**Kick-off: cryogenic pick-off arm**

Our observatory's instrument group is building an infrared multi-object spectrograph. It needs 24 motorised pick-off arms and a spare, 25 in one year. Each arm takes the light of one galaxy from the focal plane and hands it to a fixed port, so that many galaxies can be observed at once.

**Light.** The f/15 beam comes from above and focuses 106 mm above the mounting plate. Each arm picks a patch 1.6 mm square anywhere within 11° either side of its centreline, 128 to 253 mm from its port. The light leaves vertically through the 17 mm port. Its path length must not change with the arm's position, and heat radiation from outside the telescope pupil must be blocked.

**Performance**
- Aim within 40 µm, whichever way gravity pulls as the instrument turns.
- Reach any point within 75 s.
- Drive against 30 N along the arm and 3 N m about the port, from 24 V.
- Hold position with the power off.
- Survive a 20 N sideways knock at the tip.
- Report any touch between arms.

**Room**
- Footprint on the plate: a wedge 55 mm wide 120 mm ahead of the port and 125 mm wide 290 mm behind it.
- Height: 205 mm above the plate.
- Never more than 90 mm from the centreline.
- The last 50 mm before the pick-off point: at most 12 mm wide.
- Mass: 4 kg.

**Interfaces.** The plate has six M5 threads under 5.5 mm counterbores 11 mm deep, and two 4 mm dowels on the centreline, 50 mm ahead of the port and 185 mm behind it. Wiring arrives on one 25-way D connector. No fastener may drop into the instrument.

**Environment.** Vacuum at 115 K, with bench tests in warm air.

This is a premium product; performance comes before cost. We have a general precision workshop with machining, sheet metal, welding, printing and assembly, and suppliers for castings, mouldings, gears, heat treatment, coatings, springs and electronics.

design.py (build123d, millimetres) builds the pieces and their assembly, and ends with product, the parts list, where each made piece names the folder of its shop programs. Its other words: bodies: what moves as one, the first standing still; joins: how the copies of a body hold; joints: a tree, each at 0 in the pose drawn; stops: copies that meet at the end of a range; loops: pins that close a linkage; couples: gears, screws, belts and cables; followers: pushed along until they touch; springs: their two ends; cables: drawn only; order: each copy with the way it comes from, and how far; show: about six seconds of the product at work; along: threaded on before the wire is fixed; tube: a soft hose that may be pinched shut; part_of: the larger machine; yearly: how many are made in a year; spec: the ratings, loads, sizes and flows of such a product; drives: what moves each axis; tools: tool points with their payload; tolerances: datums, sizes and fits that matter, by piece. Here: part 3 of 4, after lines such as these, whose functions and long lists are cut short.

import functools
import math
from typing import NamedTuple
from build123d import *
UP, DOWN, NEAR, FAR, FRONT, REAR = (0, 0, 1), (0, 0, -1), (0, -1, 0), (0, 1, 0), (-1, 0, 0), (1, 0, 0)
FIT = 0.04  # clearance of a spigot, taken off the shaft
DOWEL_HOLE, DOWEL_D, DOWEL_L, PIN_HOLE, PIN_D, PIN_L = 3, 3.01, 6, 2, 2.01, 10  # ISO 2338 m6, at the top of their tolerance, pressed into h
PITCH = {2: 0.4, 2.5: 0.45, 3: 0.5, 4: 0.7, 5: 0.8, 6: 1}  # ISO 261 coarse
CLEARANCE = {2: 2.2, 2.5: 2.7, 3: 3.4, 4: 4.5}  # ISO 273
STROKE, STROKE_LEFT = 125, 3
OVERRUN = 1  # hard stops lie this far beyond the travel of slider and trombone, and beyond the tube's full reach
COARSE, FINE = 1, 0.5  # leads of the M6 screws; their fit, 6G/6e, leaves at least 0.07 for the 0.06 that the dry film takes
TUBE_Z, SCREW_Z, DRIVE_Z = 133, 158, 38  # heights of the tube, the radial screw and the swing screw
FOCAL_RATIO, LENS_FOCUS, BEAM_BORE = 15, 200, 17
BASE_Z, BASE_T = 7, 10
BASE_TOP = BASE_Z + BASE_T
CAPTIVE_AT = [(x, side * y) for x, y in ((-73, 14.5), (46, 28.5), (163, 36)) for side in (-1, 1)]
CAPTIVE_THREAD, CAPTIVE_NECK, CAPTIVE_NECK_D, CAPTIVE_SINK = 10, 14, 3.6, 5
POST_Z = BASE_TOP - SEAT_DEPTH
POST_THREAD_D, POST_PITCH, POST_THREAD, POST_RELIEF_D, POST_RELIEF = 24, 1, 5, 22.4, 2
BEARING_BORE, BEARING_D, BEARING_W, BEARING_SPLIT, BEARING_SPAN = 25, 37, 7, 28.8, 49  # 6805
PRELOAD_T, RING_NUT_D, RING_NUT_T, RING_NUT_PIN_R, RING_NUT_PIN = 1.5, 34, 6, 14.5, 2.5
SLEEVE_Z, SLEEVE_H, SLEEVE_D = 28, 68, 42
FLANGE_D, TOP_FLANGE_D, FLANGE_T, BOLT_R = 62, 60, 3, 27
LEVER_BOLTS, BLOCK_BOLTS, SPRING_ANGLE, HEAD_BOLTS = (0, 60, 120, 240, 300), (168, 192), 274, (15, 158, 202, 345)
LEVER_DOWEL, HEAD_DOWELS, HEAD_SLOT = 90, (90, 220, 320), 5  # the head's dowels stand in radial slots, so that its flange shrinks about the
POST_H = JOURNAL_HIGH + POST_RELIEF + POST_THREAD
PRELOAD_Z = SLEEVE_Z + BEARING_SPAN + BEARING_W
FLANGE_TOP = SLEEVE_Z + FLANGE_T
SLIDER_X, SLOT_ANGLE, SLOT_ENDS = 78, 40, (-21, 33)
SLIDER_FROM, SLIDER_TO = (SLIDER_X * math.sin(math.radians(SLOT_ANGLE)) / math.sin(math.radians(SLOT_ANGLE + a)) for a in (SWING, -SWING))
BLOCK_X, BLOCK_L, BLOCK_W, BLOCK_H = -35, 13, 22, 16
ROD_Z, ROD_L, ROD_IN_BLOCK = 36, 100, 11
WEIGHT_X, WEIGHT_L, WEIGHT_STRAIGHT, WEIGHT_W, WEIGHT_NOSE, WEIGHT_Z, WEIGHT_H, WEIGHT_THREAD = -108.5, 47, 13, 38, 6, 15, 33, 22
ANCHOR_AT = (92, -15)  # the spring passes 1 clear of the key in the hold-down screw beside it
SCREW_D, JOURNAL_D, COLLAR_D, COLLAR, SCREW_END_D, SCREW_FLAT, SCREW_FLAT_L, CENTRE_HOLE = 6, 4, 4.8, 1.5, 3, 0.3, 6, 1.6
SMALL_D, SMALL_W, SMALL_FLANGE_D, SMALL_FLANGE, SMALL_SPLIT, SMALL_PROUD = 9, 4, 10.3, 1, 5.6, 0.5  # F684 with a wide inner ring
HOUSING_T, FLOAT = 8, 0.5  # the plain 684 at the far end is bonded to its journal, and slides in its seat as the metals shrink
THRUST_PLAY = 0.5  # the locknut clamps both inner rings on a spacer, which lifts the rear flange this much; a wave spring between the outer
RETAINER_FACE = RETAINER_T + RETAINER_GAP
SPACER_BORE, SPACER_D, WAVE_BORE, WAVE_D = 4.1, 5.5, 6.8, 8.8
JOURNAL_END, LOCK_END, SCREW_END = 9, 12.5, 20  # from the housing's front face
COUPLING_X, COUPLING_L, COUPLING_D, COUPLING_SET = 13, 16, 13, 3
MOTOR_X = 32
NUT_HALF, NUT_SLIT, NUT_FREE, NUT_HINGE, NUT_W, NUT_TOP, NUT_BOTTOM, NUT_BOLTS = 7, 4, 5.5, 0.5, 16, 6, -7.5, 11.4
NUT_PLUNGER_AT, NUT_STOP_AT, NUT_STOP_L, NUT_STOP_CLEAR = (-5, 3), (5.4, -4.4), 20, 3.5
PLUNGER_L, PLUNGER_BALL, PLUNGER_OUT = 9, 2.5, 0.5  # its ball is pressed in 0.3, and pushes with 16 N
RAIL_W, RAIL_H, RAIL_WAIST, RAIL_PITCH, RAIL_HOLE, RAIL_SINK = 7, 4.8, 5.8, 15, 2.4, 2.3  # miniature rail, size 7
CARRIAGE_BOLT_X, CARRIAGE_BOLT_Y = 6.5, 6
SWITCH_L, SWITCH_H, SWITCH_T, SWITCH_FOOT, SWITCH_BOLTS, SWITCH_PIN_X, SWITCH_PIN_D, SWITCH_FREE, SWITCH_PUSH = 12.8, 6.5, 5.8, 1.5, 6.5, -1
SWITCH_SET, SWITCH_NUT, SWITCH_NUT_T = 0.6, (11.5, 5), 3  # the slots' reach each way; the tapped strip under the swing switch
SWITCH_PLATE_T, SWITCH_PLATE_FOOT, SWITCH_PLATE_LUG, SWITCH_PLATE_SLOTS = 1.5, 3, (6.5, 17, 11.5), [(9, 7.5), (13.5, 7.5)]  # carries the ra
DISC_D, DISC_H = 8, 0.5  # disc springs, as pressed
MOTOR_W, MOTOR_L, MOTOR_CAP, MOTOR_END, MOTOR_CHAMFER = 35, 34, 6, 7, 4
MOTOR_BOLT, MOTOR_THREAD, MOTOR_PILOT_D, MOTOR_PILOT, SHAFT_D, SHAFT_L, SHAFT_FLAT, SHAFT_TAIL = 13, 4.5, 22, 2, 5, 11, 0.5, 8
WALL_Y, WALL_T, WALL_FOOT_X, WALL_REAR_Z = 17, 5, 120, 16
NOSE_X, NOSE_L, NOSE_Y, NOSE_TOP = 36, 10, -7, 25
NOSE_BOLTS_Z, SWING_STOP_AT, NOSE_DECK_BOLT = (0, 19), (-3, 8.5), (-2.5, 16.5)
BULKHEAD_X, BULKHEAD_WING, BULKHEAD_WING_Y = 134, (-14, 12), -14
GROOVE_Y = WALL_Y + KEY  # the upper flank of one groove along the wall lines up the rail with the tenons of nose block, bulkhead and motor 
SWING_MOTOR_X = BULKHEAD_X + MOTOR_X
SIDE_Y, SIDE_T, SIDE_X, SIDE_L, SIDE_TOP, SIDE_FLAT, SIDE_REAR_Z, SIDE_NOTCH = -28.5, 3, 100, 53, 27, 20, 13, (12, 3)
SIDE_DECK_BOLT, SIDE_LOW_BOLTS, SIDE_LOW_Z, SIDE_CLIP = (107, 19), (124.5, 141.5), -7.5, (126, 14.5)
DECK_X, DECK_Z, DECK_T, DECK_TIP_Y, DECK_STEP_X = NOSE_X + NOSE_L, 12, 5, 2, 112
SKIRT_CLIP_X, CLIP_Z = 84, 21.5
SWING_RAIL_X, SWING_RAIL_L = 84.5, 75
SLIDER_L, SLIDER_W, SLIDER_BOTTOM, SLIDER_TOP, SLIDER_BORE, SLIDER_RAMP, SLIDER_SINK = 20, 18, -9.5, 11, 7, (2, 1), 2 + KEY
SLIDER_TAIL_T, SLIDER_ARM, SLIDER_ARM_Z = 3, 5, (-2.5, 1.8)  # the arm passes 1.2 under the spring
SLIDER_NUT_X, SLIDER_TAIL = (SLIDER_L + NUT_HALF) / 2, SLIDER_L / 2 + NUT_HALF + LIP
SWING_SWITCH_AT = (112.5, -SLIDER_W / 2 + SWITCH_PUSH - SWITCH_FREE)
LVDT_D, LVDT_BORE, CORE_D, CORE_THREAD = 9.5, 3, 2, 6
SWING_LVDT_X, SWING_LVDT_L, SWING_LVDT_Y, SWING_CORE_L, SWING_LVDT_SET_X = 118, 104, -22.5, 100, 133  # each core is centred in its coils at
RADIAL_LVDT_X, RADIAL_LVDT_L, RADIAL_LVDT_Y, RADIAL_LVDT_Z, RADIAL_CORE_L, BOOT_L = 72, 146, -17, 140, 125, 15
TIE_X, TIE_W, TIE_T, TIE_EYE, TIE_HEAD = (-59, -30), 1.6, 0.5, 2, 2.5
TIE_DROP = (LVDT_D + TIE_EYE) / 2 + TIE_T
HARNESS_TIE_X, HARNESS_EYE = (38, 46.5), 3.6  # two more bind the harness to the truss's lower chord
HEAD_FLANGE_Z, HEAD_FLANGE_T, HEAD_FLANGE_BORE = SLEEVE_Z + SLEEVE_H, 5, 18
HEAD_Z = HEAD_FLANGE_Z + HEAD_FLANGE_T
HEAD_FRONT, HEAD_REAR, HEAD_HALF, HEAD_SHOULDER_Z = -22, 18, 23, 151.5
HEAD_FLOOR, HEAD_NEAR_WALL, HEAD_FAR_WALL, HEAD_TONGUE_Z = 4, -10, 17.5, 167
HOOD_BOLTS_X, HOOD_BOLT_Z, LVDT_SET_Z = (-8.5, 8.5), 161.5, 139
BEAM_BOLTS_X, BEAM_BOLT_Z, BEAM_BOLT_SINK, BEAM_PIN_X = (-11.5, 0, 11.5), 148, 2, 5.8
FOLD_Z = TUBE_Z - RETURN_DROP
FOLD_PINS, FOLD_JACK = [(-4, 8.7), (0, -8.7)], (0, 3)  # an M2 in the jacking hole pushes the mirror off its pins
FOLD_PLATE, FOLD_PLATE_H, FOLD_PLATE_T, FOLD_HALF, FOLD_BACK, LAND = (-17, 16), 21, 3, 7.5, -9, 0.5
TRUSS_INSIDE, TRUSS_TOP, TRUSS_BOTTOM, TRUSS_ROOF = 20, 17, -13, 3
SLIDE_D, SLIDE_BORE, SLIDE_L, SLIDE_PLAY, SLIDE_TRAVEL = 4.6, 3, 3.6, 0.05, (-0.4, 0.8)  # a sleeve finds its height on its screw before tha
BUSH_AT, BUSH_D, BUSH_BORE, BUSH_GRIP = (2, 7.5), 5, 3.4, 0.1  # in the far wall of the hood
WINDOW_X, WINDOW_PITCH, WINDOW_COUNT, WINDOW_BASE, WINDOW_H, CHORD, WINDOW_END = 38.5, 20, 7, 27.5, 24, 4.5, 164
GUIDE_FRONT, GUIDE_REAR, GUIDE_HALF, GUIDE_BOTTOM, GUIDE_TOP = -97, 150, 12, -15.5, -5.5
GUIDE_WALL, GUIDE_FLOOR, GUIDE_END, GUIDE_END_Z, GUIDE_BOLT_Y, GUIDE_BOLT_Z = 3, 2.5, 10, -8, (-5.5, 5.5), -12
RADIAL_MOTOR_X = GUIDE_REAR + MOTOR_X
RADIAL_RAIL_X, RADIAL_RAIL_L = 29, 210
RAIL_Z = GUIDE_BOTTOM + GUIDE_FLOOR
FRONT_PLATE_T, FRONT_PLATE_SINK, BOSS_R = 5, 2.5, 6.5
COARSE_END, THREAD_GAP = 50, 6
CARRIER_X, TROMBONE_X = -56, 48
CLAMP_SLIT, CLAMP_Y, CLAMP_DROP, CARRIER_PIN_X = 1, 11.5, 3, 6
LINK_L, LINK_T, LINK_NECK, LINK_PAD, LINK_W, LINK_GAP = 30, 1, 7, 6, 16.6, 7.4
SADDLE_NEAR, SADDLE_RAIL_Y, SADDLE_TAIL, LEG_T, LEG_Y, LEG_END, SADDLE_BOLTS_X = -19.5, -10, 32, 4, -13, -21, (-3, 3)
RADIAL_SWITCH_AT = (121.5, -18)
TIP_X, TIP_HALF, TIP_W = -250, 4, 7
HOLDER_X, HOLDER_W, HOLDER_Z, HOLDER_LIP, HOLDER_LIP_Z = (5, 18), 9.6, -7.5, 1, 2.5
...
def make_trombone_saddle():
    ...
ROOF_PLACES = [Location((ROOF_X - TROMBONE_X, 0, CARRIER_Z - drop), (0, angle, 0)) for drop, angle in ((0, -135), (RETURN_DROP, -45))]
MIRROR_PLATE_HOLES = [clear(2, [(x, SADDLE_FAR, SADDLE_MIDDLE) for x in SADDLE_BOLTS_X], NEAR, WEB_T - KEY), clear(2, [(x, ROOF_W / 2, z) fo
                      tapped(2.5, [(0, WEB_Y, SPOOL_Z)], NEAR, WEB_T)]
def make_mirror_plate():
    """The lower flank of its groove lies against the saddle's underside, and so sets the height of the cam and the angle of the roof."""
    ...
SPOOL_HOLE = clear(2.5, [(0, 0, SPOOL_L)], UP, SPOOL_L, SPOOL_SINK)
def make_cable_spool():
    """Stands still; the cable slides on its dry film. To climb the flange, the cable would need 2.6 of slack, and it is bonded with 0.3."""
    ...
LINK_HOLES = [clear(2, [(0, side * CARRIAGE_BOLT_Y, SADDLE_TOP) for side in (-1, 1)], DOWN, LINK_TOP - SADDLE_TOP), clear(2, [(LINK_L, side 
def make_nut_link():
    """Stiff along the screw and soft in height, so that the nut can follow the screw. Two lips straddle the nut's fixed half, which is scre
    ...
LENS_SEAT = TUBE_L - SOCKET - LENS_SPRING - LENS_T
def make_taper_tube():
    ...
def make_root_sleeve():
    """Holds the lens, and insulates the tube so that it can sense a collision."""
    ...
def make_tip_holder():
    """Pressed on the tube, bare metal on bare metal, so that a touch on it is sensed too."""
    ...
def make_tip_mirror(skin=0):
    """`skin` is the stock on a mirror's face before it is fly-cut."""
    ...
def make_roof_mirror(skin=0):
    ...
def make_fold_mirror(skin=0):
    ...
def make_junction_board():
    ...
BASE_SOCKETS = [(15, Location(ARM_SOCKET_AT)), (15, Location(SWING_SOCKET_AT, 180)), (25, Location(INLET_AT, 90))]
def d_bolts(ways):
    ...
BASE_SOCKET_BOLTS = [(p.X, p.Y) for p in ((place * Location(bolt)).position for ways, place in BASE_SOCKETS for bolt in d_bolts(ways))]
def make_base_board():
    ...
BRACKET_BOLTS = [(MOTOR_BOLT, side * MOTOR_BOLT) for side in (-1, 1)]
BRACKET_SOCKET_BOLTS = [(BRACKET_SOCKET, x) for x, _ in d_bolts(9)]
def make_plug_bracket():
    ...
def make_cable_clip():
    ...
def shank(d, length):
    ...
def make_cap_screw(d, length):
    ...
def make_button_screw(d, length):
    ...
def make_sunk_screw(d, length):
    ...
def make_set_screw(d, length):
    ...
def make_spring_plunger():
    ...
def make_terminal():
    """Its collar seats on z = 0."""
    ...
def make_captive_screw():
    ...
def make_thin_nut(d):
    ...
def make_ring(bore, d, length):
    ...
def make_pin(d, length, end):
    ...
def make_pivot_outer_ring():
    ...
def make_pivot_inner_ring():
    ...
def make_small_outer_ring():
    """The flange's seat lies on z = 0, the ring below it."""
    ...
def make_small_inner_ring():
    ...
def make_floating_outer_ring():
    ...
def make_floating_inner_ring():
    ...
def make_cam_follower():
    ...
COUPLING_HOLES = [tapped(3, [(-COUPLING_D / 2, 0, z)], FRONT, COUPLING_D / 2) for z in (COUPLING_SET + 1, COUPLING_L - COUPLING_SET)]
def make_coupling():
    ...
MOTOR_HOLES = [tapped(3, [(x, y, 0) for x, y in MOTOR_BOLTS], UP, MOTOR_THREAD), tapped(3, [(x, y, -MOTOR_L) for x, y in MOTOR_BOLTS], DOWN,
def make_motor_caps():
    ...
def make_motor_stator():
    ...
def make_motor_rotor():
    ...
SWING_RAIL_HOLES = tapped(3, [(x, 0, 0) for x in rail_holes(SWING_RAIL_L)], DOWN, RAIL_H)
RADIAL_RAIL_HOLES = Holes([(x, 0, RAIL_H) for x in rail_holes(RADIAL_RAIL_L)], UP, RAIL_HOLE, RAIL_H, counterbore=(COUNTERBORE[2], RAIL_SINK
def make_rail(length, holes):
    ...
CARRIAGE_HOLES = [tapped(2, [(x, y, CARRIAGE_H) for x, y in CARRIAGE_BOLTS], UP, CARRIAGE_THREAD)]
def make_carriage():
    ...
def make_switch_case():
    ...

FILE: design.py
def make_switch_plunger():
    with BuildPart() as plunger:
        with Locations(facing((SWITCH_PIN_X, SWITCH_FREE, SWITCH_T / 2), FAR)):
            Cylinder(SWITCH_PIN_D / 2, 2.1, align=BELOW)
        fillet(plunger.edges().sort_by(Axis.Y)[-1], 0.7)
    return plunger.part


def make_lvdt_body(length):
    """The core enters at z = 0."""
    return turned([(LVDT_BORE, 0), (LVDT_D - FIT / 2 - C2, 0), (LVDT_D - FIT / 2, C), (LVDT_D - FIT / 2, length), (0, length), (0, length - 6), (LVDT_BORE, length - 6)])


def make_lvdt_core(length):
    """The thread starts at z = 0."""
    return turned([(0, 0), (CORE_D, 0), (CORE_D, length - 30), (LVDT_BORE - 0.1, length - 30), (LVDT_BORE - 0.1, length), (0, length)])


def make_lvdt_boot():
    return turned([(0, 0), (LVDT_D, 0), (LVDT_D, BOOT_L * 0.6), (LVDT_D / 2, BOOT_L), (0, BOOT_L)])


def make_wire_bush():
    wall, d = HEAD_HALF - HEAD_FAR_WALL, BUSH_D + BUSH_GRIP
    return turned([(BUSH_BORE, -wall), (d - C2, -wall), (d, C - wall), (d, 0), (BUSH_D + 2, 0), (BUSH_D + 2, 1), (BUSH_BORE, 1)])


def make_cable_tie():
    with BuildPart() as loop:
        with BuildSketch():
            for mode, wall in ((Mode.ADD, TIE_T), (Mode.SUBTRACT, -FIT)):
                Circle(LVDT_D / 2 + wall, mode=mode)
                with Locations((TIE_DROP, 0)):
                    Circle(TIE_EYE / 2 + wall, mode=mode)
        extrude(amount=TIE_W / 2, both=True)
        with Locations((-(LVDT_D + TIE_T) / 2, 0)):
            Box(TIE_HEAD, TIE_HEAD, TIE_HEAD, align=(Align.MAX, Align.CENTER, Align.CENTER))
    return loop.part


def make_harness_tie():
    """Round the chord and the harness, whose middle lies at the origin."""
    wall = HEAD_HALF - TRUSS_INSIDE
    with BuildPart() as loop:
        with BuildSketch(Plane.YZ):
            Circle(HARNESS_EYE / 2 + TIE_T)
            RectangleRounded(HARNESS_EYE / 2 + wall + TIE_T, CHORD + 2 * TIE_T, TIE_T, align=(Align.MIN, Align.CENTER))
            Circle(HARNESS_EYE / 2, mode=Mode.SUBTRACT)
            Rectangle(HARNESS_EYE / 2 + wall - FIT / 2, CHORD - FIT, align=(Align.MIN, Align.CENTER), mode=Mode.SUBTRACT)
        extrude(amount=TIE_W / 2, both=True)
        with Locations((0, 0, -(CHORD + TIE_T) / 2)):
            Box(TIE_HEAD, TIE_HEAD, TIE_HEAD, align=BELOW)
    return loop.part


def make_lens():
    with BuildPart() as lens:
        with BuildSketch(Plane.XZ):
            with BuildLine():
                Polyline((0, LENS_T + LENS_SAG), (0, 0), (LENS_D / 2, 0), (LENS_D / 2, LENS_T), (LENS_CLEAR / 2, LENS_T))
                TangentArc((0, LENS_T + LENS_SAG), (LENS_CLEAR / 2, LENS_T), tangent=(1, 0))
            make_face()
        revolve(axis=Axis.Z)
    return lens.part


def d_shape(ways, grow=0):
    x, y = D_SIZES[ways][2] / 2 + grow + 0.4, D_SHELL_W / 2 + grow
    lean = 2 * y * math.tan(math.radians(10))
    return outline([(lean - x, -y), (x - lean, -y), (x, y), (-x, y)], 2.2 + grow)


def d_contacts(ways):
    """From pin 1 on."""
    return [(((n - 1) / 2 - k) * D_PITCH, y) for n, y in (((ways + 1) // 2, D_ROWS / 2), (ways // 2, -D_ROWS / 2)) for k in range(n)]


def d_posts(ways, stand):
    return [tapped(3, [(x, y, D_FLANGE_T + D_SHELL_H) for x, y in d_bolts(ways)], UP, D_FLANGE_T + D_SHELL_H + stand)]


def make_socket_shell(ways, stand):
    """The flange's back lies on z = 0; its threaded posts reach `stand` below."""
    with BuildPart() as shell:
        with BuildSketch():
            RectangleRounded(D_SIZES[ways][0], D_FLANGE_W, 1)
        extrude(amount=D_FLANGE_T)
        extrude(d_shape(ways), D_FLANGE_T + D_SHELL_H - 0.1, UP)
        with BuildSketch(Plane.XY.offset(-stand)):
            with Locations(*d_bolts(ways)):
                RegularPolygon(2.4, 6, major_radius=False, rotation=30)
        extrude(amount=stand + D_FLANGE_T + D_SHELL_H)
        extrude(d_shape(ways, -D_WALL), D_FLANGE_T + D_SHELL_H, UP, mode=Mode.SUBTRACT)
        drill(*d_posts(ways, stand))
    return shell.part


def make_socket_insert(ways, body):
    top = D_FLANGE_T + D_SHELL_H - 0.1
    with BuildPart() as insert:
        extrude(d_shape(ways, -D_WALL), top, UP)
        with BuildSketch():
            RectangleRounded(D_SIZES[ways][2] + D_REAR_MORE, D_REAR_W, 2.5)
        extrude(amount=-body)
        drill(Holes([(x, y, top) for x, y in d_contacts(ways)], UP, 1.1, 4.5))
    return insert.part


def make_plug_shell(ways):
    """The flange's face lies on z = 0, on the socket's posts."""
    with BuildPart() as shell:
        with BuildSketch():
            RectangleRounded(D_SIZES[ways][0], D_FLANGE_W, 1)
            with Locations(*d_bolts(ways)):
                Circle(CLIP_HOLE / 2, mode=Mode.SUBTRACT)
        extrude(amount=D_FLANGE_T)
        extrude(d_shape(ways, D_WALL + 0.05), D_SHELL_H - 0.3, DOWN)
        extrude(d_shape(ways, 0.05), D_SHELL_H, both=True, mode=Mode.SUBTRACT)
    return shell.part


def make_plug_insert(ways):
    with BuildPart() as insert:
        extrude(d_shape(ways, 0.05), D_FLANGE_T, UP)
        extrude(Plane.XY.offset(D_FLANGE_T) * d_shape(ways, D_WALL), D_PLUG_BODY, UP)
        with Locations(*d_contacts(ways)):
            Cylinder(0.5, 4, align=BELOW)
            Cylinder(0.8, D_FLANGE_T + D_PLUG_BODY + D_CUP, align=ABOVE)
    return insert.part


def make_plug_hood():
    with BuildPart() as hood:
        for z, size in ((D_FLANGE_T, (D_SIZES[9][2] + 5, D_FLANGE_W)), (D_FLANGE_T + D_HOOD, (D_FLANGE_W, D_SHELL_W))):
            with BuildSketch(Plane.XY.offset(z)):
                RectangleRounded(*size, 2)
        loft()
        extrude(Plane.XY.offset(D_FLANGE_T) * d_shape(9, D_WALL), D_PLUG_BODY + 2, UP, mode=Mode.SUBTRACT)
        drill(Holes([(0, 0, D_FLANGE_T + D_HOOD)], UP, 4, D_HOOD))
    return hood.part


def make_capacitor():
    with BuildPart() as capacitor:
        Box(*FILTER, align=ABOVE)
        fillet(capacitor.edges().group_by(Axis.Z)[-1], 0.5)
    return capacitor.part


def make_header():
    x, y, z = HEADER
    with BuildPart() as header:
        Box(x, y, z, align=ABOVE)
        with Locations((0, 0, 1.5)):
            Box(x - 1, y - 1, z, align=ABOVE, mode=Mode.SUBTRACT)
        block((0, x), (3 - y / 2, y / 2 - 3), (2.5, z), Mode.SUBTRACT)
    return header.part


def make_header_plug():
    x, y, z = HEADER
    with BuildPart() as plug:
        with Locations((0, 0, 1.5)):
            Box(x - 1 + FIT, y - 1 + FIT, z - 1.5, align=ABOVE)
        block((0, x / 2), (3 - y / 2, y / 2 - 3), (2.5, z))
        block((-x / 2, x / 2), (-y / 2, y / 2), (z, z + HEADER_PLUG))
        drill(Holes([(0, y, z + HEADER_PLUG) for y in HEADER_PINS], UP, 1.3, 1))
    return plug.part


def trunk_tongue(mode):
    """The keyed tongue of the harness plug."""
    x, y, z = TRUNK
    side = y / 2 - 2 + (FIT / 2 if mode == Mode.ADD else 0)
    extrude(Plane.YZ.offset(x / 2) * outline([(-side, 1), (side - 1, 1), (side, 2), (side, z - 1), (-side, z - 1)]), TRUNK_DEPTH, FRONT, mode=mode)


def make_trunk_header():
    with BuildPart() as header:
        Box(*TRUNK, align=ABOVE)
        trunk_tongue(Mode.SUBTRACT)
    return header.part


def make_trunk_plug():
    (x, y, z), start = TRUNK_PLUG, TRUNK[0] / 2
    side = [(start, y / 2), (start + x / 2, y / 2), (start + x, y / 4)]
    with BuildPart() as plug:
        extrude(Plane.XY.offset(0.5) * outline([(a, -b) for a, b in side] + side[::-1]), z, UP)
        trunk_tongue(Mode.ADD)
    return plug.part


# ---------------------------------------------------------------- places

ALONG = Rot(0, 90, 0)  # turns a piece's z along x; its -x side then looks up
AHEAD = Rot(0, -90, 0)


def on_drive(x, y=0, z=0):
    return Pos(x, y, DRIVE_Z + z)

def on_arm(x, y=0, z=0):
    return Pos(x, y, SCREW_Z + z)


def seats(place, holes, lift=0):
    """Where the screws of these holes bear, with the piece at `place`; `lift` is what lies under their heads."""
    return [place * facing(p, holes.way) * Pos(0, 0, lift - (holes.counterbore[1] if holes.counterbore else 0)) for p in holes.at]


def backs(place, holes):
    """The same for screws that enter from the other end."""
    return [place * facing(Vector(p) - Vector(holes.way) * holes.depth, -Vector(holes.way)) for p in holes.at]


at_base, at_post, at_sleeve = Pos(0, 0, BASE_Z), Pos(0, 0, POST_Z), Pos(0, 0, SLEEVE_Z)
at_block, at_head, at_flange = Pos(BLOCK_X, 0, FLANGE_TOP), Pos(0, 0, HEAD_Z), Pos(0, 0, HEAD_FLANGE_Z)
at_carrier, at_trombone, at_slider, at_deck = on_arm(CARRIER_X), on_arm(TROMBONE_X), on_drive(SLIDER_X), on_drive(DECK_X)
at_links = [on_arm(CARRIER_X + CARRIAGE_BOLT_X) * Rot(0, 0, 180), on_arm(TROMBONE_X - CARRIAGE_BOLT_X)]
at_nuts = [place * Pos(LINK_L, 0, 0) for place in at_links] + [on_drive(SLIDER_X + SLIDER_NUT_X)]
at_housings = [on_drive(BULKHEAD_X), on_arm(GUIDE_REAR)]
at_motors = [place * Pos(MOTOR_X, 0, 0) * Rot(0, 90, 0) * Rot(180, 0, 0) for place in at_housings]
at_couplings = [place * Pos(COUPLING_X, 0, 0) * ALONG for place in at_housings]
at_small_bearings = [p for place in at_housings for p in (place * AHEAD, place * Pos(HOUSING_T + THRUST_PLAY, 0, 0) * ALONG)]
at_floating_bearings = [on_drive(NOSE_X + FLOAT) * ALONG, on_arm(GUIDE_FRONT - FRONT_PLATE_T + FLOAT) * ALONG]
at_swing_rail, at_radial_rail = on_drive(SWING_RAIL_X, GROOVE_Y) * Rot(90, 0, 0), on_arm(RADIAL_RAIL_X, 0, RAIL_Z)
at_switches = [on_drive(*SWING_SWITCH_AT, DECK_Z - SWITCH_T), on_arm(RADIAL_SWITCH_AT[0], GUIDE_HALF + SWITCH_PLATE_T + SWITCH_T, RADIAL_SWITCH_AT[1]) * Rot(90, 0, 0)]
at_junctions = [on_drive(*BASE_JUNCTION_AT, DECK_TOP + JUNCTION_SPACER), on_arm(*ARM_JUNCTION_AT, TRUSS_TOP + JUNCTION_SPACER)]
at_base_board = Pos(BASE_BOARD_X, 0, BASE_TOP + BASE_BOARD_SPACER)
at_sockets = [at_base_board * place * Pos(0, 0, BOARD_T + body) for (_, place), body in zip(BASE_SOCKETS, (D_BODY, D_BODY, D_TALL_BODY))]
at_brackets = [Plane((SWING_MOTOR_X + MOTOR_L + BRACKET_T, 0, DRIVE_Z), x_dir=UP, z_dir=FRONT).location, Plane((RADIAL_MOTOR_X + MOTOR_L, 0, SCREW_Z), x_dir=NEAR, z_dir=REAR).location]
at_motor_sockets = [place * Pos(BRACKET_SOCKET, 0, BRACKET_T) * Rot(0, 0, 90) for place in at_brackets]
MATED = Pos(0, 0, D_FLANGE_T + D_SHELL_H)
at_link_plug = Plane((217, 32, 60), x_dir=(1, 3, 1), z_dir=(1, 0, -1)).location
at_lvdts = [on_drive(SWING_LVDT_X, SWING_LVDT_Y) * ALONG, Pos(RADIAL_LVDT_X, RADIAL_LVDT_Y, RADIAL_LVDT_Z) * AHEAD]
at_clips = [Plane(at, x_dir=toward, z_dir=way).location for at, toward, way in (
    ((SIDE_CLIP[0], SIDE_Y - SIDE_T, DRIVE_Z + SIDE_CLIP[1]), DOWN, NEAR), ((SKIRT_CLIP_X, SKIRT_CLIP_Y, DRIVE_Z + CLIP_Z), DOWN, SKIRT_WAY),
    ((NOSE_X + NOSE_L / 2, NOSE_Y, DRIVE_Z + CLIP_Z), DOWN, NEAR), ((BLOCK_CLIP_X, 0, FLANGE_TOP + BLOCK_H), REAR, UP),
    (polar(BOLT_R, [HEAD_CLIP_ANGLE], HEAD_Z)[0], polar(1, [HEAD_CLIP_ANGLE])[0], UP))]
ON_CLIP, ON_BOARD = Pos(0, 0, CLIP_T), Pos(0, 0, BOARD_T)
SLIDER_RANGE = (SLIDER_FROM - SLIDER_X - OVERRUN, SLIDER_TO - SLIDER_X + OVERRUN)
at_swing_stops = [on_drive(SLIDER_X + end + face, *SWING_STOP_AT) * way for end, face, way in zip(SLIDER_RANGE, (-SLIDER_L / 2, SLIDER_TAIL), (AHEAD, ALONG))]
RADIAL_RANGE = (STROKE_LEFT - STROKE - OVERRUN * COARSE / FINE, STROKE_LEFT + OVERRUN)
TROMBONE_RANGE = tuple(end * FINE / COARSE for end in RADIAL_RANGE)
at_radial_stops = [on_arm(x, side * NUT_STOP_AT[0], NUT_STOP_AT[1]) * way * Pos(0, 0, NUT_STOP_L)  # their tips meet the front plate and the bearing's retainer
                   for x, side, way in ((GUIDE_FRONT + RADIAL_RANGE[1], -1, ALONG), (GUIDE_REAR - RETAINER_FACE + TROMBONE_RANGE[0], 1, AHEAD))]
at_rail_screws = backs(on_drive(NOSE_X), WALL_HOLES[2])
FIXED_SCREW = len(at_rail_screws) // 2  # the middle screw is tight; the others press through disc springs, and let the wall shrink along the steel rail
at_spool = seats(at_trombone, MIRROR_PLATE_HOLES[2])[0]
HARNESS_TIES = [(x, -HEAD_HALF - HARNESS_EYE / 2, SCREW_Z + TRUSS_BOTTOM + CHORD / 2) for x in HARNESS_TIE_X]
at_terminals = [facing((ROOT_X + x, TUBE_D / 2, TUBE_Z), FAR) for x in TERMINALS]
at_pins = [*[facing((x, HEAD_NEAR_WALL + FOLD_PLATE_T, FOLD_Z + z), NEAR) for x, z in FOLD_PINS], facing((BEAM_PIN_X, GUIDE_WALL - GUIDE_HALF - PIN_GAP, BEAM_BOLT_Z), NEAR),
           facing((CARRIER_X + CARRIER_PIN_X, ROOT_BORE / 2 + PIN_GAP, TUBE_Z), FAR)]

if __name__ == "__main__":
    cap, button, sunk, grub = make_cap_screw, make_button_screw, make_sunk_screw, make_set_screw
    captive, clip, link, fine_nut, roof = make_captive_screw(), make_cable_clip(), make_nut_link(), make_fine_nut(), make_roof_mirror()
    pivot_inner, pivot_outer, small_inner, small_outer = make_pivot_inner_ring(), make_pivot_outer_ring(), make_small_inner_ring(), make_small_outer_ring()
    floating_inner, floating_outer = make_floating_inner_ring(), make_floating_outer_ring()
    caps, stator, rotor, coupling, carriage = make_motor_caps(), make_motor_stator(), make_motor_rotor(), make_coupling(), make_carriage()
    case, plunger, junction, bracket, tie = make_switch_case(), make_switch_plunger(), make_junction_board(), make_plug_bracket(), make_cable_tie()
    capacitor, header, header_plug, trunk, trunk_plug = make_capacitor(), make_header(), make_header_plug(), make_trunk_header(), make_trunk_plug()
    shell_9, insert_9, plug_9, pins_9 = make_socket_shell(9, 0), make_socket_insert(9, D_BODY), make_plug_shell(9), make_plug_insert(9)
    shell_15, insert_15, plug_15, pins_15 = make_socket_shell(15, D_BODY), make_socket_insert(15, D_BODY), make_plug_shell(15), make_plug_insert(15)
    locknut, rod_nut, dowel, pin = make_thin_nut(4), make_thin_nut(6), make_pin(DOWEL_D, DOWEL_L, 0.3), make_pin(PIN_D, PIN_L, 0.2)
    spacer, wave = make_bearing_spacer(), make_ring(WAVE_BORE, WAVE_D, SPACER_L + 2 * SMALL_PROUD)
    retainer, truss_sleeve, harness_tie = make_bearing_retainer(), make_truss_sleeve(), make_harness_tie()
    disc, nut_plunger, lug = make_ring(CLIP_HOLE, DISC_D, DISC_H), make_spring_plunger(), make_terminal()
    low_spacer, high_spacer = make_ring(CLEARANCE[2.5], 5, JUNCTION_SPACER), make_ring(CLIP_HOLE, 6, BASE_BOARD_SPACER)
    assembly = Compound(children=[
        at_base * make_base_plate(),  # Base plate-1
        *[Pos(x, y, 0) * captive for x, y in CAPTIVE_AT],  # Captive screw
        at_post * make_pivot_post(),  # Pivot post-1
        *[p * cap(4, 12) for p in backs(at_post, POST_HOLES[0])],  # Post screw
        *[at_sleeve * Pos(0, 0, z) * pivot_inner for z in (0, BEARING_SPAN)],  # Pivot inner ring
        *[at_sleeve * Pos(0, 0, z) * pivot_outer for z in (0, BEARING_SPAN)],  # Pivot outer ring
        Pos(0, 0, PRELOAD_Z) * make_ring(BEARING_BORE + 0.2, BEARING_SPLIT - 0.2, PRELOAD_T),  # Preload spring-1
        Pos(0, 0, PRELOAD_Z + PRELOAD_T) * make_ring_nut(),  # Ring nut-1
        at_post * Pos(0, 0, POST_H) * make_cold_stop(),  # Cold stop-1
        at_sleeve * make_pivot_sleeve(),  # Pivot sleeve-1
        at_sleeve * make_swing_lever(),  # Swing lever-1
        *[Pos(p) * cap(3, 6) for p in polar(BOLT_R, LEVER_BOLTS, FLANGE_TOP)],  # Lever screw
        *[Pos(p) * dowel for p in polar(BOLT_R, [LEVER_DOWEL], SLEEVE_Z - 3.5) + polar(BOLT_R, HEAD_DOWELS, HEAD_FLANGE_Z - FLANGE_T)],  # Dowel
        *[Pos(x, y, BASE_TOP - DOWEL_L / 2) * dowel for x, y in DRIVE_DOWELS],  # Drive dowel
        at_block * make_weight_block(),  # Weight block-1
        *[p * cap(3, 20) for p in seats(at_block, BLOCK_HOLES[0])],  # Block screw
        Pos(BLOCK_X + ROD_IN_BLOCK, 0, ROD_Z) * ALONG * turned(shank(6, ROD_L) + [(0, 0)]),  # Weight rod-1
        *[Pos(x, 0, ROD_Z) * way * rod_nut for x, way in ((BLOCK_X, AHEAD), (WEIGHT_X, ALONG))],  # Rod nut
        Pos(WEIGHT_X, 0, WEIGHT_Z) * make_counterweight(),  # Counterweight-1
        Pos(SPRING_HOOKS[0].X, SPRING_HOOKS[0].Y, FLANGE_TOP) * make_spring_post(),  # Spring post-1
        Pos(SPRING_HOOKS[0].X, SPRING_HOOKS[0].Y, FLANGE_TOP + POST_LENGTH) * cap(3, 22),  # Spring post screw-1
        facing((*ANCHOR_AT, DRIVE_Z + DECK_Z), DOWN) * make_spring_anchor(),  # Spring anchor-1
        facing((*ANCHOR_AT, DRIVE_Z + DECK_Z - ANCHOR_LENGTH), DOWN) * button(3, 12),  # Anchor screw-1
        Plane(SPRING_ENDS[0], SPRING_WAY.cross(Vector(UP)), SPRING_WAY).location * make_backlash_spring(),  # Backlash spring-1

        on_drive(NOSE_X) * make_drive_wall(),  # Drive wall-1
        *[facing((x, WALL_Y + WALL_T, DRIVE_Z + z), FAR) * cap(3, 10) for x, z in WALL_BOLTS],  # Wall screw
        on_drive(NOSE_X) * make_nose_block(),  # Nose block-1
        at_housings[0] * make_bulkhead(),  # Bulkhead-1
        on_drive(MOTOR_PLATE_X) * make_motor_plate(),  # Motor plate-1
        *[p * cap(3, 12) for p in seats(at_base, BASE_HOLES[4])],  # Foot screw
        on_drive(SIDE_X, SIDE_Y) * make_side_plate(),  # Side plate-1
        *[p * button(3, 8) for p in seats(on_drive(SIDE_X, SIDE_Y), SIDE_HOLES[0])[:-1]],  # Side screw
        at_deck * make_deck(),  # Deck-1
        *[p * sunk(3, 10) for p in seats(at_deck, DECK_HOLES[0])],  # Deck screw
        seats(on_drive(NOSE_X), NOSE_HOLES[2])[0] * cap(3, 16),  # Nose screw-1
        at_swing_rail * make_rail(SWING_RAIL_L, SWING_RAIL_HOLES),  # Swing rail-1
        *[p * disc for k, p in enumerate(at_rail_screws) if k != FIXED_SCREW],  # Rail spring
        *[p * Pos(0, 0, 0 if k == FIXED_SCREW else DISC_H) * cap(3, 8) for k, p in enumerate(at_rail_screws)],  # Swing rail screw
        at_swing_rail * Pos(SLIDER_X - SWING_RAIL_X, 0, 0) * carriage,  # Swing carriage-1
        at_slider * make_slider(),  # Slider-1
        *[p * cap(2, 18) for p in seats(at_slider, SLIDER_HOLES[2])],  # Slider screw
        on_drive(SLIDER_X, 0, SLIDER_BOTTOM) * make_cam_follower(),  # Cam follower-1
        *[p * cap(2, 8) for p in seats(at_slider, SLIDER_HOLES[3])],  # Slider nut screw
        at_housings[0] * ALONG * make_swing_screw(),  # Swing screw-1
        *[p * Pos(0, 0, 16) * grub(3, 16) for p in at_swing_stops],  # Swing stop
        at_lvdts[0] * make_lvdt_body(SWING_LVDT_L),  # Swing LVDT-1
        on_drive(SLIDER_X - SLIDER_ARM / 2, SWING_LVDT_Y) * ALONG * make_lvdt_core(SWING_CORE_L),  # Swing LVDT core-1
        on_drive(SWING_LVDT_SET_X, SWING_LVDT_Y, (LVDT_D - FIT / 2) / 2 + 6) * grub(3, 6),  # Swing LVDT screw-1

        *[p * small_inner for p in at_small_bearings],  # Screw inner ring
        *[p * small_outer for p in at_small_bearings],  # Screw outer ring
        *[p * Pos(SMALL_W - SMALL_FLANGE + SMALL_PROUD, 0, 0) * ALONG * spacer for p in at_housings],  # Bearing spacer
        *[p * Pos(SMALL_W - SMALL_FLANGE, 0, 0) * ALONG * wave for p in at_housings],  # Bearing spring
        *[p * retainer for p in at_housings],  # Bearing retainer
        *[p * sunk(2, 6) for place in at_housings for p in seats(place, RETAINER_HOLES[1])],  # Retainer screw
        *[p * floating_inner for p in at_floating_bearings],  # Floating inner ring
        *[p * floating_outer for p in at_floating_bearings],  # Floating outer ring
        *[p * Pos(HOUSING_T + THRUST_PLAY + SMALL_FLANGE + SMALL_PROUD, 0, 0) * ALONG * locknut for p in at_housings],  # Locknut
        *[p * coupling for p in at_couplings],  # Coupling
        *[p * facing((flat - 4, 0, h.at[0][2]), FRONT) * grub(3, 4) for p in at_couplings for h, flat in zip(COUPLING_HOLES, (SCREW_FLAT - SCREW_END_D / 2, SHAFT_FLAT - SHAFT_D / 2))],  # Coupling screw
        *[p * caps for p in at_motors],  # Motor caps
        *[p * stator for p in at_motors],  # Motor stator
        *[p * rotor for p in at_motors],  # Motor rotor
        *[p * cap(3, 6) for p in seats(on_drive(MOTOR_PLATE_X), MOTOR_PLATE_HOLES[1])],  # Swing motor screw
        on_arm(MOUNT_X) * make_motor_mount(),  # Motor mount-1
        *[p * cap(3, 12) for p in seats(on_arm(MOUNT_X), MOUNT_HOLES[1])],  # Radial motor screw
        *[p * cap(3, 12) for p in seats(on_arm(MOUNT_X), MOUNT_HOLES[2])],  # Mount screw
        at_nuts[0] * make_coarse_nut(),  # Coarse nut-1
        *[p * fine_nut for p in at_nuts[1:]],  # Fine nut
        *[p * facing((NUT_HALF / 2 + PLUNGER_OUT + PLUNGER_L, *NUT_PLUNGER_AT), REAR) * nut_plunger for p in at_nuts[:2]],  # Nut plunger
        *[p * case for p in at_switches],  # Datum switch
        *[p * plunger for p in at_switches],  # Switch plunger
        at_switches[0] * Pos(0, 0, -SWITCH_NUT_T) * make_switch_nut(),  # Switch nut-1
        *[on_drive(x, y, DECK_TOP) * cap(2, 14) for x, y in SWING_SWITCH_BOLTS],  # Swing switch screw
        at_switches[1] * Pos(0, 0, SWITCH_T) * make_switch_plate(),  # Switch plate-1
        *[at_switches[1] * facing((x, y, SWITCH_T), DOWN) * cap(2, 4) for x, y in SWITCH_PLATE_SLOTS],  # Switch plate screw
        *[at_switches[1] * facing((side * SWITCH_BOLTS / 2, 0, 0), DOWN) * cap(2, 8) for side in (-1, 1)],  # Radial switch screw

        at_flange * make_head_flange(),  # Head flange-1
        *[Pos(p) * cap(3, 8) for p in polar(BOLT_R, HEAD_BOLTS, HEAD_Z)],  # Flange screw
        at_head * make_head_block(),  # Head block-1
        *[p * sunk(3, 10) for p in seats(at_flange, HEAD_FLANGE_HOLES[1])],  # Head screw
        Pos(0, 0, FOLD_Z) * make_fold_mirror(),  # Fold mirror-1
        *[p * cap(2.5, 16) for p in seats(at_head, HEAD_HOLES[7])],  # Fold screw
        seats(at_head, HEAD_HOLES[8])[0] * button(4, 20),  # Fold pivot screw-1
        *[p * pin for p in at_pins],  # Pin
        on_arm(0) * make_truss(),  # Truss-1
        on_arm(0) * facing((BUSH_AT[0], HEAD_HALF, BUSH_AT[1]), FAR) * make_wire_bush(),  # Wire bush-1
        *[p * button(4, 10) for p in seats(on_arm(0), TRUSS_HOLES[2])],  # Hood screw
        *[p * cap(2.5, 30) for p in backs(on_arm(0), TRUSS_HOLES[0])],  # Hood top screw
        *[seats(at_housings[1], h)[0] * truss_sleeve for h in CRADLE_HOLES[2:4]],  # Truss sleeve
        *[seats(at_housings[1], h, SLIDE_L)[0] * button(2.5, 8) for h in CRADLE_HOLES[2:4]],  # Truss screw
        on_arm(0) * make_guide_beam(),  # Guide beam-1
        *[p * cap(2.5, 12) for p in seats(at_head, HEAD_HOLES[5])],  # Beam screw
        on_arm(GUIDE_FRONT) * make_front_plate(),  # Front plate-1
        *[p * cap(2.5, 8) for p in seats(on_arm(GUIDE_FRONT), FRONT_PLATE_HOLES[1])],  # Front plate screw
        at_housings[1] * make_bearing_cradle(),  # Bearing cradle-1
        *[p * cap(2.5, 25) for p in backs(at_housings[1], CRADLE_HOLES[1])],  # Cradle screw
        *[p * grub(3, NUT_STOP_L) for p in at_radial_stops],  # Radial stop
        at_radial_rail * make_rail(RADIAL_RAIL_L, RADIAL_RAIL_HOLES),  # Radial rail-1
        *[at_radial_rail * Pos(x, 0, RAIL_H - RAIL_SINK) * cap(2, 5) for x in rail_holes(RADIAL_RAIL_L)],  # Radial rail screw
        *[on_arm(x, 0, RAIL_Z) * carriage for x in (CARRIER_X, TROMBONE_X)],  # Radial carriage

        at_housings[1] * ALONG * make_radial_screw(),  # Radial screw-1
        at_carrier * make_tube_carrier(),  # Tube carrier-1
        seats(at_carrier, CARRIER_HOLES[2])[0] * cap(2.5, 12),  # Clamp screw-1
        at_trombone * make_trombone_saddle(),  # Trombone saddle-1
        *[p * cap(2, 6) for p in seats(at_carrier, SADDLE_SCREWS)[:2] + seats(at_trombone, SADDLE_SCREWS)[2:]],  # Saddle screw
        *[p * link for p in at_links],  # Nut link
        *[p * cap(2, 14) for place in at_links for p in backs(place, LINK_HOLES[0])],  # Link screw
        *[p * cap(2, 6) for place in at_links for p in backs(place, LINK_HOLES[1])],  # Link nut screw
        at_trombone * make_mirror_plate(),  # Mirror plate-1
        *[p * cap(2, 8) for p in backs(at_trombone, MIRROR_PLATE_HOLES[0])],  # Mirror plate screw
        at_spool * make_cable_spool(),  # Cable spool-1
        seats(at_spool, SPOOL_HOLE)[0] * cap(2.5, 6),  # Spool screw-1
        *[at_trombone * p * roof for p in ROOF_PLACES],  # Roof mirror
        *[p * cap(2, 14) for p in backs(at_trombone, MIRROR_PLATE_HOLES[1])],  # Roof mirror screw
        Pos(TUBE_X, 0, TUBE_Z) * ALONG * make_taper_tube(),  # Taper tube-1
        Pos(TUBE_X + LENS_SEAT, 0, TUBE_Z) * ALONG * make_lens(),  # Lens-1
        Pos(ROOT_X - LENS_SPRING, 0, TUBE_Z) * ALONG * make_ring(LENS_CLEAR + 0.1, LENS_D, LENS_SPRING),  # Lens spring-1
        Pos(ROOT_X, 0, TUBE_Z) * ALONG * make_root_sleeve(),  # Root sleeve-1
        *[p * lug for p in at_terminals],  # Terminal
        Pos(TIP_X, 0, TUBE_Z) * make_tip_holder(),  # Tip holder-1
        Pos(TUBE_X + TIP_PIN_X, 0, TUBE_Z + HOLDER_Z + PIN_GAP) * make_pin(PIN_D, TIP_PIN_L, 0.1),  # Tip pin-1
        Pos(TIP_X, 0, TUBE_Z) * make_tip_mirror(),  # Tip mirror-1
        at_lvdts[1] * make_lvdt_body(RADIAL_LVDT_L),  # Radial LVDT-1
        at_lvdts[1] * Pos(0, 0, RADIAL_LVDT_L) * make_lvdt_boot(),  # Radial LVDT boot-1
        Pos(TROMBONE_X + SADDLE_TAIL, RADIAL_LVDT_Y, RADIAL_LVDT_Z) * AHEAD * make_lvdt_core(RADIAL_CORE_L),  # Radial LVDT core-1
        *[facing((x, RADIAL_LVDT_Y - (LVDT_D - FIT / 2) / 2 - 4, LVDT_SET_Z), NEAR) * grub(3, 4) for x in HOOD_BOLTS_X],  # Radial LVDT screw
        *[Pos(x, RADIAL_LVDT_Y, RADIAL_LVDT_Z) * ALONG * tie for x in TIE_X],  # Cable tie
        *[Pos(p) * harness_tie for p in HARNESS_TIES],  # Harness tie

        *[p * junction for p in at_junctions],  # Junction board
        *[p * Pos(x, y, -JUNCTION_SPACER) * low_spacer for p in at_junctions for x, y in JUNCTION_BOLTS],  # Junction spacer
        *[p * Pos(x, y, BOARD_T) * cap(2.5, 8) for p in at_junctions for x, y in JUNCTION_BOLTS],  # Junction screw
        *[p * Pos(FILTER_X[0], 0, BOARD_T) * capacitor for p in at_junctions],  # Signal capacitor
        *[p * Pos(FILTER_X[1], 0, BOARD_T) * capacitor for p in at_junctions],  # Filter capacitor
        *[p * Pos(x, 0, BOARD_T) * header for p in at_junctions for x in HEADER_X],  # Sensor header
        *[p * Pos(x, 0, BOARD_T) * header_plug for p in at_junctions for x in HEADER_X],  # Sensor plug
        *[p * Pos(TRUNK_X, 0, BOARD_T) * trunk for p in at_junctions],  # Harness header
        *[p * Pos(TRUNK_X, 0, BOARD_T) * trunk_plug for p in at_junctions],  # Harness plug
        at_base_board * make_base_board(),  # Base board-1
        *[at_base_board * Pos(x, y, -BASE_BOARD_SPACER) * high_spacer for x, y in BASE_BOARD_BOLTS],  # Board spacer
        *[at_base_board * Pos(x, y, BOARD_T) * cap(3, 10) for x, y in BASE_BOARD_BOLTS],  # Board screw
        *[p * shell_15 for p in at_sockets[:2]],  # Harness socket shell
        *[p * insert_15 for p in at_sockets[:2]],  # Harness socket insert
        at_sockets[2] * make_socket_shell(25, D_TALL_BODY),  # Inlet shell-1
        at_sockets[2] * make_socket_insert(25, D_TALL_BODY),  # Inlet insert-1
        *[at_base_board * facing((x, y, 0), DOWN) * button(3, 6) for x, y in BASE_SOCKET_BOLTS],  # Socket screw
        *[p * MATED * plug_15 for p in at_sockets[:2]],  # Base plug shell
        *[p * MATED * pins_15 for p in at_sockets[:2]],  # Base plug insert
        *[p * bracket for p in at_brackets],  # Plug bracket
        *[p * facing((x, y, z), way) * cap(3, 6) for p, z, way in zip(at_brackets, (0, BRACKET_T), (DOWN, UP)) for x, y in BRACKET_BOLTS],  # Bracket screw
        *[p * shell_9 for p in at_motor_sockets],  # Motor socket shell
        *[p * insert_9 for p in at_motor_sockets],  # Motor socket insert
        *[p * facing((x, y, 0), DOWN) * cap(3, 5) for p in at_brackets for x, y in BRACKET_SOCKET_BOLTS],  # Motor socket screw
        *[p * MATED * plug_9 for p in at_motor_sockets],  # Motor plug shell
        *[p * MATED * pins_9 for p in at_motor_sockets],  # Motor plug insert
        *[p * MATED * Pos(x, y, D_FLANGE_T) * button(3, 4) for ways, places in ((15, at_sockets[:2]), (9, at_motor_sockets)) for p in places for x, y in d_bolts(ways)],  # Plug screw
        at_link_plug * plug_9,  # Link plug shell-1
        at_link_plug * pins_9,  # Link plug insert-1
        at_link_plug * make_plug_hood(),  # Link plug hood-1
        *[p * clip for p in at_clips],  # Cable clip
        at_clips[0] * ON_CLIP * button(3, 8),  # Side clip screw-1
        *[p * ON_CLIP * button(3, 6) for p in at_clips[1:3]],  # Clip screw
        at_clips[3] * ON_CLIP * button(3, 4),  # Block clip screw-1
        at_clips[4] * ON_CLIP * button(3, 5),  # Head clip screw-1
    ])


# ---------------------------------------------------------------- product

def made(name, material, finish):
    return {name: {"folder": name.lower().replace(" ", "_"), "material": material, "finish": finish}}


def bought(name, what, finish="stainless steel", material="stainless steel 304", **more):
    return {name: {"bought": what, "finish": finish, "material": material, **more}}


def threads(groups):
    return [{"male": False, "d": h.d, "pitch": h.pitch, "from": list(p), "to": list(Vector(p) - Vector(h.way) * h.depth)} for h in groups for p in h.at]


def male(d, start, end, pitch=0):
    return {"male": True, "d": d, "pitch": pitch or PITCH[d], "from": [0, 0, start], "to": [0, 0, end]}


def some(name, *numbers):
    return [f"{name}-{n}" for n in numbers]


def every(name, count):
    return some(name, *range(1, count + 1))


def one(*names):
    return [f"{name}-1" for name in names]


def put(copies, way=UP, travel=40, **more):
    return {"put": [copies] if isinstance(copies, str) else copies, "from": list(way), "travel": travel, **more}


def group(name, first, *steps):
    return {"group": name, "steps": [{"put": [first] if isinstance(first, str) else first}, *steps]}


def spot(place, *point):
    return tuple((place * Pos(*point)).position)


ALUMINIUM, BLACK, GOLD = "aluminium 6061-T6", "#26272b paint", "gold"
MOTOR = "cryogenic stepper motor NEMA 14, 35 x 34, 200 steps, 0.18 N m, detent 0.01 N m, 0.8 A 24 V, D shaft 5"
PIVOT_BEARING = "ball bearing 6805 25 x 37 x 7, class P5, stainless, dry film"
SMALL_BEARING = "flanged ball bearing F684 4 x 9 x 4, wide inner ring, stainless, dry film"
FLOATING_BEARING = "ball bearing 684 4 x 9 x 4, stainless, dry film"
SWING_RAIL, RADIAL_RAIL = "profile rail and carriage miniature 7, long, 75 long, tapped M3 from below, stainless, dry film", "profile rail with two carriages miniature 7, long, 210 long, light preload, stainless, dry film"
SWITCH = "cryogenic subminiature microswitch 12.8 x 6.5 x 5.8, gold contacts, 0.1 A 30 V, trips 0.3 to 0.5 in"
SWING_LVDT, RADIAL_LVDT = "cryogenic LVDT 9.5 mm, 45 mm stroke, 3 V", "cryogenic LVDT 9.5 mm, 70 mm stroke, 3 V"
SCREWS = {
    "ISO4762": {"Post screw": "M4x12", "Lever screw": "M3x6", "Block screw": "M3x20", "Spring post screw": "M3x22", "Wall screw": "M3x10", "Foot screw": "M3x12",
                "Nose screw": "M3x16", "Swing rail screw": "M3x8", "Slider screw": "M2x18", "Slider nut screw": "M2x8", "Swing motor screw": "M3x6", "Radial motor screw": "M3x12",
                "Swing switch screw": "M2x14", "Radial switch screw": "M2x8", "Flange screw": "M3x8", "Fold screw": "M2.5x16", "Hood top screw": "M2.5x30", "Beam screw": "M2.5x12",
                "Front plate screw": "M2.5x8", "Cradle screw": "M2.5x25", "Radial rail screw": "M2x5", "Clamp screw": "M2.5x12", "Saddle screw": "M2x6", "Link screw": "M2x14",
                "Link nut screw": "M2x6", "Mirror plate screw": "M2x8", "Roof mirror screw": "M2x14", "Junction screw": "M2.5x8", "Board screw": "M3x10", "Bracket screw": "M3x6",
                "Motor socket screw": "M3x5", "Mount screw": "M3x12", "Switch plate screw": "M2x4", "Spool screw": "M2.5x6"},
    "ISO7380": {"Side screw": "M3x8", "Fold pivot screw": "M4x20", "Hood screw": "M4x10", "Truss screw": "M2.5x8", "Socket screw": "M3x6", "Plug screw": "M3x4",
                "Side clip screw": "M3x8", "Clip screw": "M3x6", "Block clip screw": "M3x4", "Head clip screw": "M3x5", "Anchor screw": "M3x12"},
    "ISO10642": {"Retainer screw": "M2x6", "Deck screw": "M3x10", "Head screw": "M3x10"},
    "ISO4026": {"Swing stop": "M3x16", "Swing LVDT screw": "M3x6", "Radial LVDT screw": "M3x4", "Coupling screw": "M3x4", "Radial stop": "M3x20"},
    "ISO4035": {"Locknut": "M4", "Rod nut": "M6"}, "ISO2338": {"Dowel": "3x6", "Drive dowel": "3x6", "Pin": "2x10", "Tip pin": "2x4"}, "ROD": {"Weight rod": "M6x100"}}

PIECES = [
    *[made(name, ALUMINIUM, "aluminium") for name in ("Base plate", "Weight block", "Drive wall", "Nose block", "Bulkhead", "Motor plate", "Side plate", "Deck", "Slider", "Front plate",
                                                      "Bearing cradle", "Trombone saddle", "Mirror plate", "Taper tube", "Tip holder")],
    *[made(name, ALUMINIUM, BLACK) for name in ("Head flange", "Head block", "Truss", "Motor mount", "Tube carrier", "Cable spool")],
    *[made(name, ALUMINIUM, GOLD) for name in ("Tip mirror", "Roof mirror", "Fold mirror")],
    *[made(name, "stainless steel 303", "stainless steel") for name in ("Ring nut", "Spring post", "Spring anchor", "Nut link", "Bearing spacer", "Bearing retainer")],
    *[made(name, "stainless steel 304", "stainless steel") for name in ("Swing screw", "Radial screw")],
    *[made(name, "stainless steel 304", "stainless steel") for name in ("Switch plate", "Switch nut")],
    made("Truss sleeve", "phosphor bronze", "#77776a bronze"),
    made("Swing lever", "stainless steel 420", "stainless steel"),  # shrinks as the sleeve does
    made("Pivot post", "stainless steel 420", "blackened steel"), made("Pivot sleeve", "stainless steel 420", "polished stainless steel"),
    made("Guide beam", "stainless steel 420", "#7d89a3 paint"),  # shrinks as its rail does; the colour is a dry film
    made("Cold stop", "stainless steel 420", BLACK),  # shrinks as the post does
    made("Counterweight", "phosphor bronze", "#a6978d bronze"),
    *[made(name, "phosphor bronze", "#77776a bronze") for name in ("Coarse nut", "Fine nut")],  # shrinks as the screws do, to 0.003 over a thread
    made("Root sleeve", "phenolic laminate", "black plastic"), made("Plug bracket", "phenolic laminate", "#a9a866 plastic"),
    made("Backlash spring", "stainless steel 304", "stainless steel"),
    made("Cable clip", "brass C260", "brass"),
    made("Junction board", "FR4", "#b3b46e plastic"), made("Base board", "FR4", "#b3b46e plastic"),
    *[bought(name, f"{standard} {size}") for standard, sizes in SCREWS.items() for name, size in sizes.items()],
    bought("Captive screw", "captive socket screw M5 x 24, stainless", grams=4.7, threads=[male(5, 0, CAPTIVE_THREAD)], hosted=True),
    bought("Pivot inner ring", PIVOT_BEARING, "ground steel", "stainless steel 420", grams=7), bought("Pivot outer ring", PIVOT_BEARING, "ground steel", "stainless steel 420", grams=15),
    bought("Screw inner ring", SMALL_BEARING, "ground steel", "stainless steel 420", grams=0.4), bought("Screw outer ring", SMALL_BEARING, "ground steel", "stainless steel 420", grams=0.8),
    bought("Floating inner ring", FLOATING_BEARING, "ground steel", "stainless steel 420", grams=0.3), bought("Floating outer ring", FLOATING_BEARING, "ground steel", "stainless steel 420", grams=0.7),
    bought("Preload spring", "wave spring washer 25.2 x 28.6, free 3 mm, 60 N at 1.5 mm", grams=0.6), bought("Lens spring", "wave spring washer 11.6 x 12.7, free 1.2 mm, 3 N at 0.5 mm", grams=0.03),
    bought("Bearing spring", "wave spring 6.8 x 8.8, free 4 mm, 30 N at 2.5 mm", grams=0.06), bought("Rail spring", "disc spring 8 x 3.2 x 0.4, free 0.6 mm, 160 N at 0.5 mm", grams=0.13),
    bought("Nut plunger", "spring plunger with ball M4 x 9, strong spring, 12 to 22 N over 0.8 mm, stainless, dry", grams=0.6, threads=[male(4, -PLUNGER_L, 0)]),
    bought("Terminal", "press-in solder terminal for a 2 mm hole, gilt brass", GOLD, "brass", grams=0.09),
    bought("Cam follower", "miniature cam follower 6 x 4, M3 stud, stainless, dry film", "ground steel", "stainless steel 420", grams=1.1, threads=[male(3, 0, 5)]),
    bought("Coupling", "flexible beam coupling 13 x 16, bores 3 and 5, stainless", grams=12, threads=threads(COUPLING_HOLES)),
    bought("Motor caps", MOTOR, BLACK, ALUMINIUM, grams=32, threads=threads(MOTOR_HOLES)), bought("Motor stator", MOTOR, "dark grey paint", "laminated steel", grams=98),
    bought("Motor rotor", MOTOR, "ground steel", grams=40),
    bought("Swing rail", SWING_RAIL, "ground steel", "stainless steel 420", grams=16, threads=threads([SWING_RAIL_HOLES])),
    bought("Radial rail", RADIAL_RAIL, "ground steel", "stainless steel 420", grams=46),
    bought("Swing carriage", SWING_RAIL, "ground steel", "stainless steel 420", grams=15, threads=threads(CARRIAGE_HOLES)),
    bought("Radial carriage", RADIAL_RAIL, "ground steel", "stainless steel 420", grams=15, threads=threads(CARRIAGE_HOLES)),
    bought("Datum switch", SWITCH, "black plastic", "PPS-GF40", grams=0.5), bought("Switch plunger", SWITCH, "red plastic", "PPS-GF40", grams=0.01),
    bought("Swing LVDT", SWING_LVDT, "polished stainless steel", grams=30), bought("Swing LVDT core", SWING_LVDT, grams=3, threads=[male(CORE_D, 0, CORE_THREAD)]),
    bought("Radial LVDT", RADIAL_LVDT, "polished stainless steel", grams=42), bought("Radial LVDT core", RADIAL_LVDT, grams=3.5, threads=[male(CORE_D, 0, CORE_THREAD)]),
    bought("Radial LVDT boot", RADIAL_LVDT, "dark grey plastic", "PTFE", grams=1),
    *[bought(name, "miniature cable tie 1.6 x 70, nylon", "white plastic", "PA6", grams=0.05, flexible=True) for name in ("Cable tie", "Harness tie")],
    bought("Link plug hood", "D-sub plug 9 ways, solder cups, 5 A", "black plastic", "pbt", grams=2),
    bought("Wire bush", "lead-through grommet 5 mm, PTFE", "white plastic", "PTFE", grams=0.2),
    bought("Lens", f"singlet lens {LENS_D} mm, plano-convex, f {LENS_FOCUS} mm, infrared silica", "clear", "glass", grams=0.7),
    bought("Junction spacer", "round spacer M2.5 x 3, outside 5", "aluminium", ALUMINIUM, grams=0.11), bought("Board spacer", "round spacer M3 x 3, outside 6", "aluminium", ALUMINIUM, grams=0.16),
    bought("Filter capacitor", "film capacitor 100 nF 100 V, 7.5 mm pitch", "red plastic", "pbt", grams=0.6),
    bought("Signal capacitor", "film capacitor 1 nF 100 V, 7.5 mm pitch", "red plastic", "pbt", grams=0.6),  # 32 kilohms at the LVDT's 5 kHz
    bought("Sensor header", "board connector PH 2 mm, 8 ways, top entry", "white plastic", "PA6", grams=0.5), bought("Sensor plug", "crimp plug PH 2 mm, 8 ways", "white plastic", "PA6", grams=0.5),
    bought("Harness header", "board connector 2 mm, 12 ways, side entry", "black plastic", "PPS-GF40", grams=1.2), bought("Harness plug", "cable plug 2 mm, 12 ways, metal backshell", "nickel", ALUMINIUM, grams=2.5),
    *[piece for name, ways, stand, grams, colour in (("Motor socket", 9, 0, 4, "#8fa9b5"), ("Harness socket", 15, D_BODY, 6, "#d9d5c8"), ("Inlet", 25, D_TALL_BODY, 9, "#6b4a38")) for piece in (
        bought(f"{name} shell", f"D-sub socket {ways} ways with M3 posts, 5 A", "nickel", "brass", grams=grams, threads=threads(d_posts(ways, stand))),
        bought(f"{name} insert", f"D-sub socket {ways} ways with M3 posts, 5 A", f"{colour} plastic", "pbt", grams=grams / 2))],
    *[piece for name, ways, grams, finish, colour in (("Motor plug", 9, 3, "gold", "#55636f"), ("Link plug", 9, 3, "#8a5a3a paint", "#26262a"), ("Base plug", 15, 4, "nickel", "#26262a")) for piece in (
        bought(f"{name} shell", f"D-sub plug {ways} ways, solder cups, 5 A", finish, "brass", grams=grams),
        bought(f"{name} insert", f"D-sub plug {ways} ways, solder cups, 5 A", f"{colour} plastic", "pbt", grams=grams / 2))]]
PIECES = {name: entry for piece in PIECES for name, entry in piece.items()}
for name in ("Truss screw", "Hood top screw", "Flange screw"):
    PIECES[name]["finish"] = "blackened steel"
PIECES["Pivot post"]["threads"] = [male(POST_THREAD_D, POST_H - POST_THREAD, POST_H, POST_PITCH)]
PIECES["Ring nut"]["threads"] = threads([tapped(POST_THREAD_D, [(0, 0, RING_NUT_T)], UP, RING_NUT_T, POST_PITCH)])
FINE_END = SCREW_TAIL[0][1]
PIECES["Swing screw"]["threads"] = [male(SCREW_D, SWING_NOSE[-1][1], FINE_END, FINE), male(4, JOURNAL_END, LOCK_END)]
PIECES["Radial screw"]["threads"] = [male(SCREW_D, RADIAL_NOSE[-1][1], GAP_Z, COARSE), male(SCREW_D, GAP_Z + THREAD_GAP, FINE_END, FINE), male(4, JOURNAL_END, LOCK_END)]
PIECES["Counterweight"]["threads"], PIECES["Weight block"]["threads"] = threads(WEIGHT_HOLES), threads(BLOCK_HOLES[1:])
PIECES["Coarse nut"]["threads"], PIECES["Fine nut"]["threads"] = (threads([h for h in nut_holes(lead) if h.pitch]) for lead in (COARSE, FINE))


def board_parts(k):
    """The copies on junction board k."""
    return ([f"{name}-{k}" for name in ("Junction board", "Signal capacitor", "Filter capacitor", "Harness header", "Harness plug")]
            + [f"{name}-{2 * k - n}" for name in ("Sensor header", "Sensor plug") for n in (1, 0)]
            + [f"{name}-{4 * k - n}" for name in ("Junction spacer", "Junction screw") for n in range(4)])


def motor_parts(k):
    """The copies that stand still with motor k."""
    return ([f"{name}-{k}" for name in ("Motor caps", "Motor stator", "Plug bracket", "Motor socket shell", "Motor socket insert", "Motor plug shell", "Motor plug insert")]
            + [f"{name}-{2 * k - n}" for name in ("Bracket screw", "Motor socket screw") for n in (1, 0)] + some("Plug screw", 2 * k + 3, 2 * k + 4))


def rotor_parts(k):
    return [f"{name}-{k}" for name in ("Motor rotor", "Coupling", "Locknut", "Bearing spacer", "Floating inner ring")] + some("Coupling screw", 2 * k - 1, 2 * k) + some("Screw inner ring", 2 * k - 1, 2 * k)


def small_bearing(n):
    return [f"Screw inner ring-{n}", f"Screw outer ring-{n}"]


def floating_bearing(k):
    return [f"Floating inner ring-{k}", f"Floating outer ring-{k}"]


def thrust_pair(k, housing):
    return [group(f"housing {k}", housing, put(small_bearing(2 * k - 1), FRONT), put(f"Bearing retainer-{k}", FRONT), put(some("Retainer screw", 2 * k - 1, 2 * k), FRONT)),
            put(f"@housing {k}", REAR, 50), put(f"Bearing spacer-{k}", REAR), put(f"Bearing spring-{k}", REAR), put(small_bearing(2 * k), REAR), put(f"Locknut-{k}", REAR)]
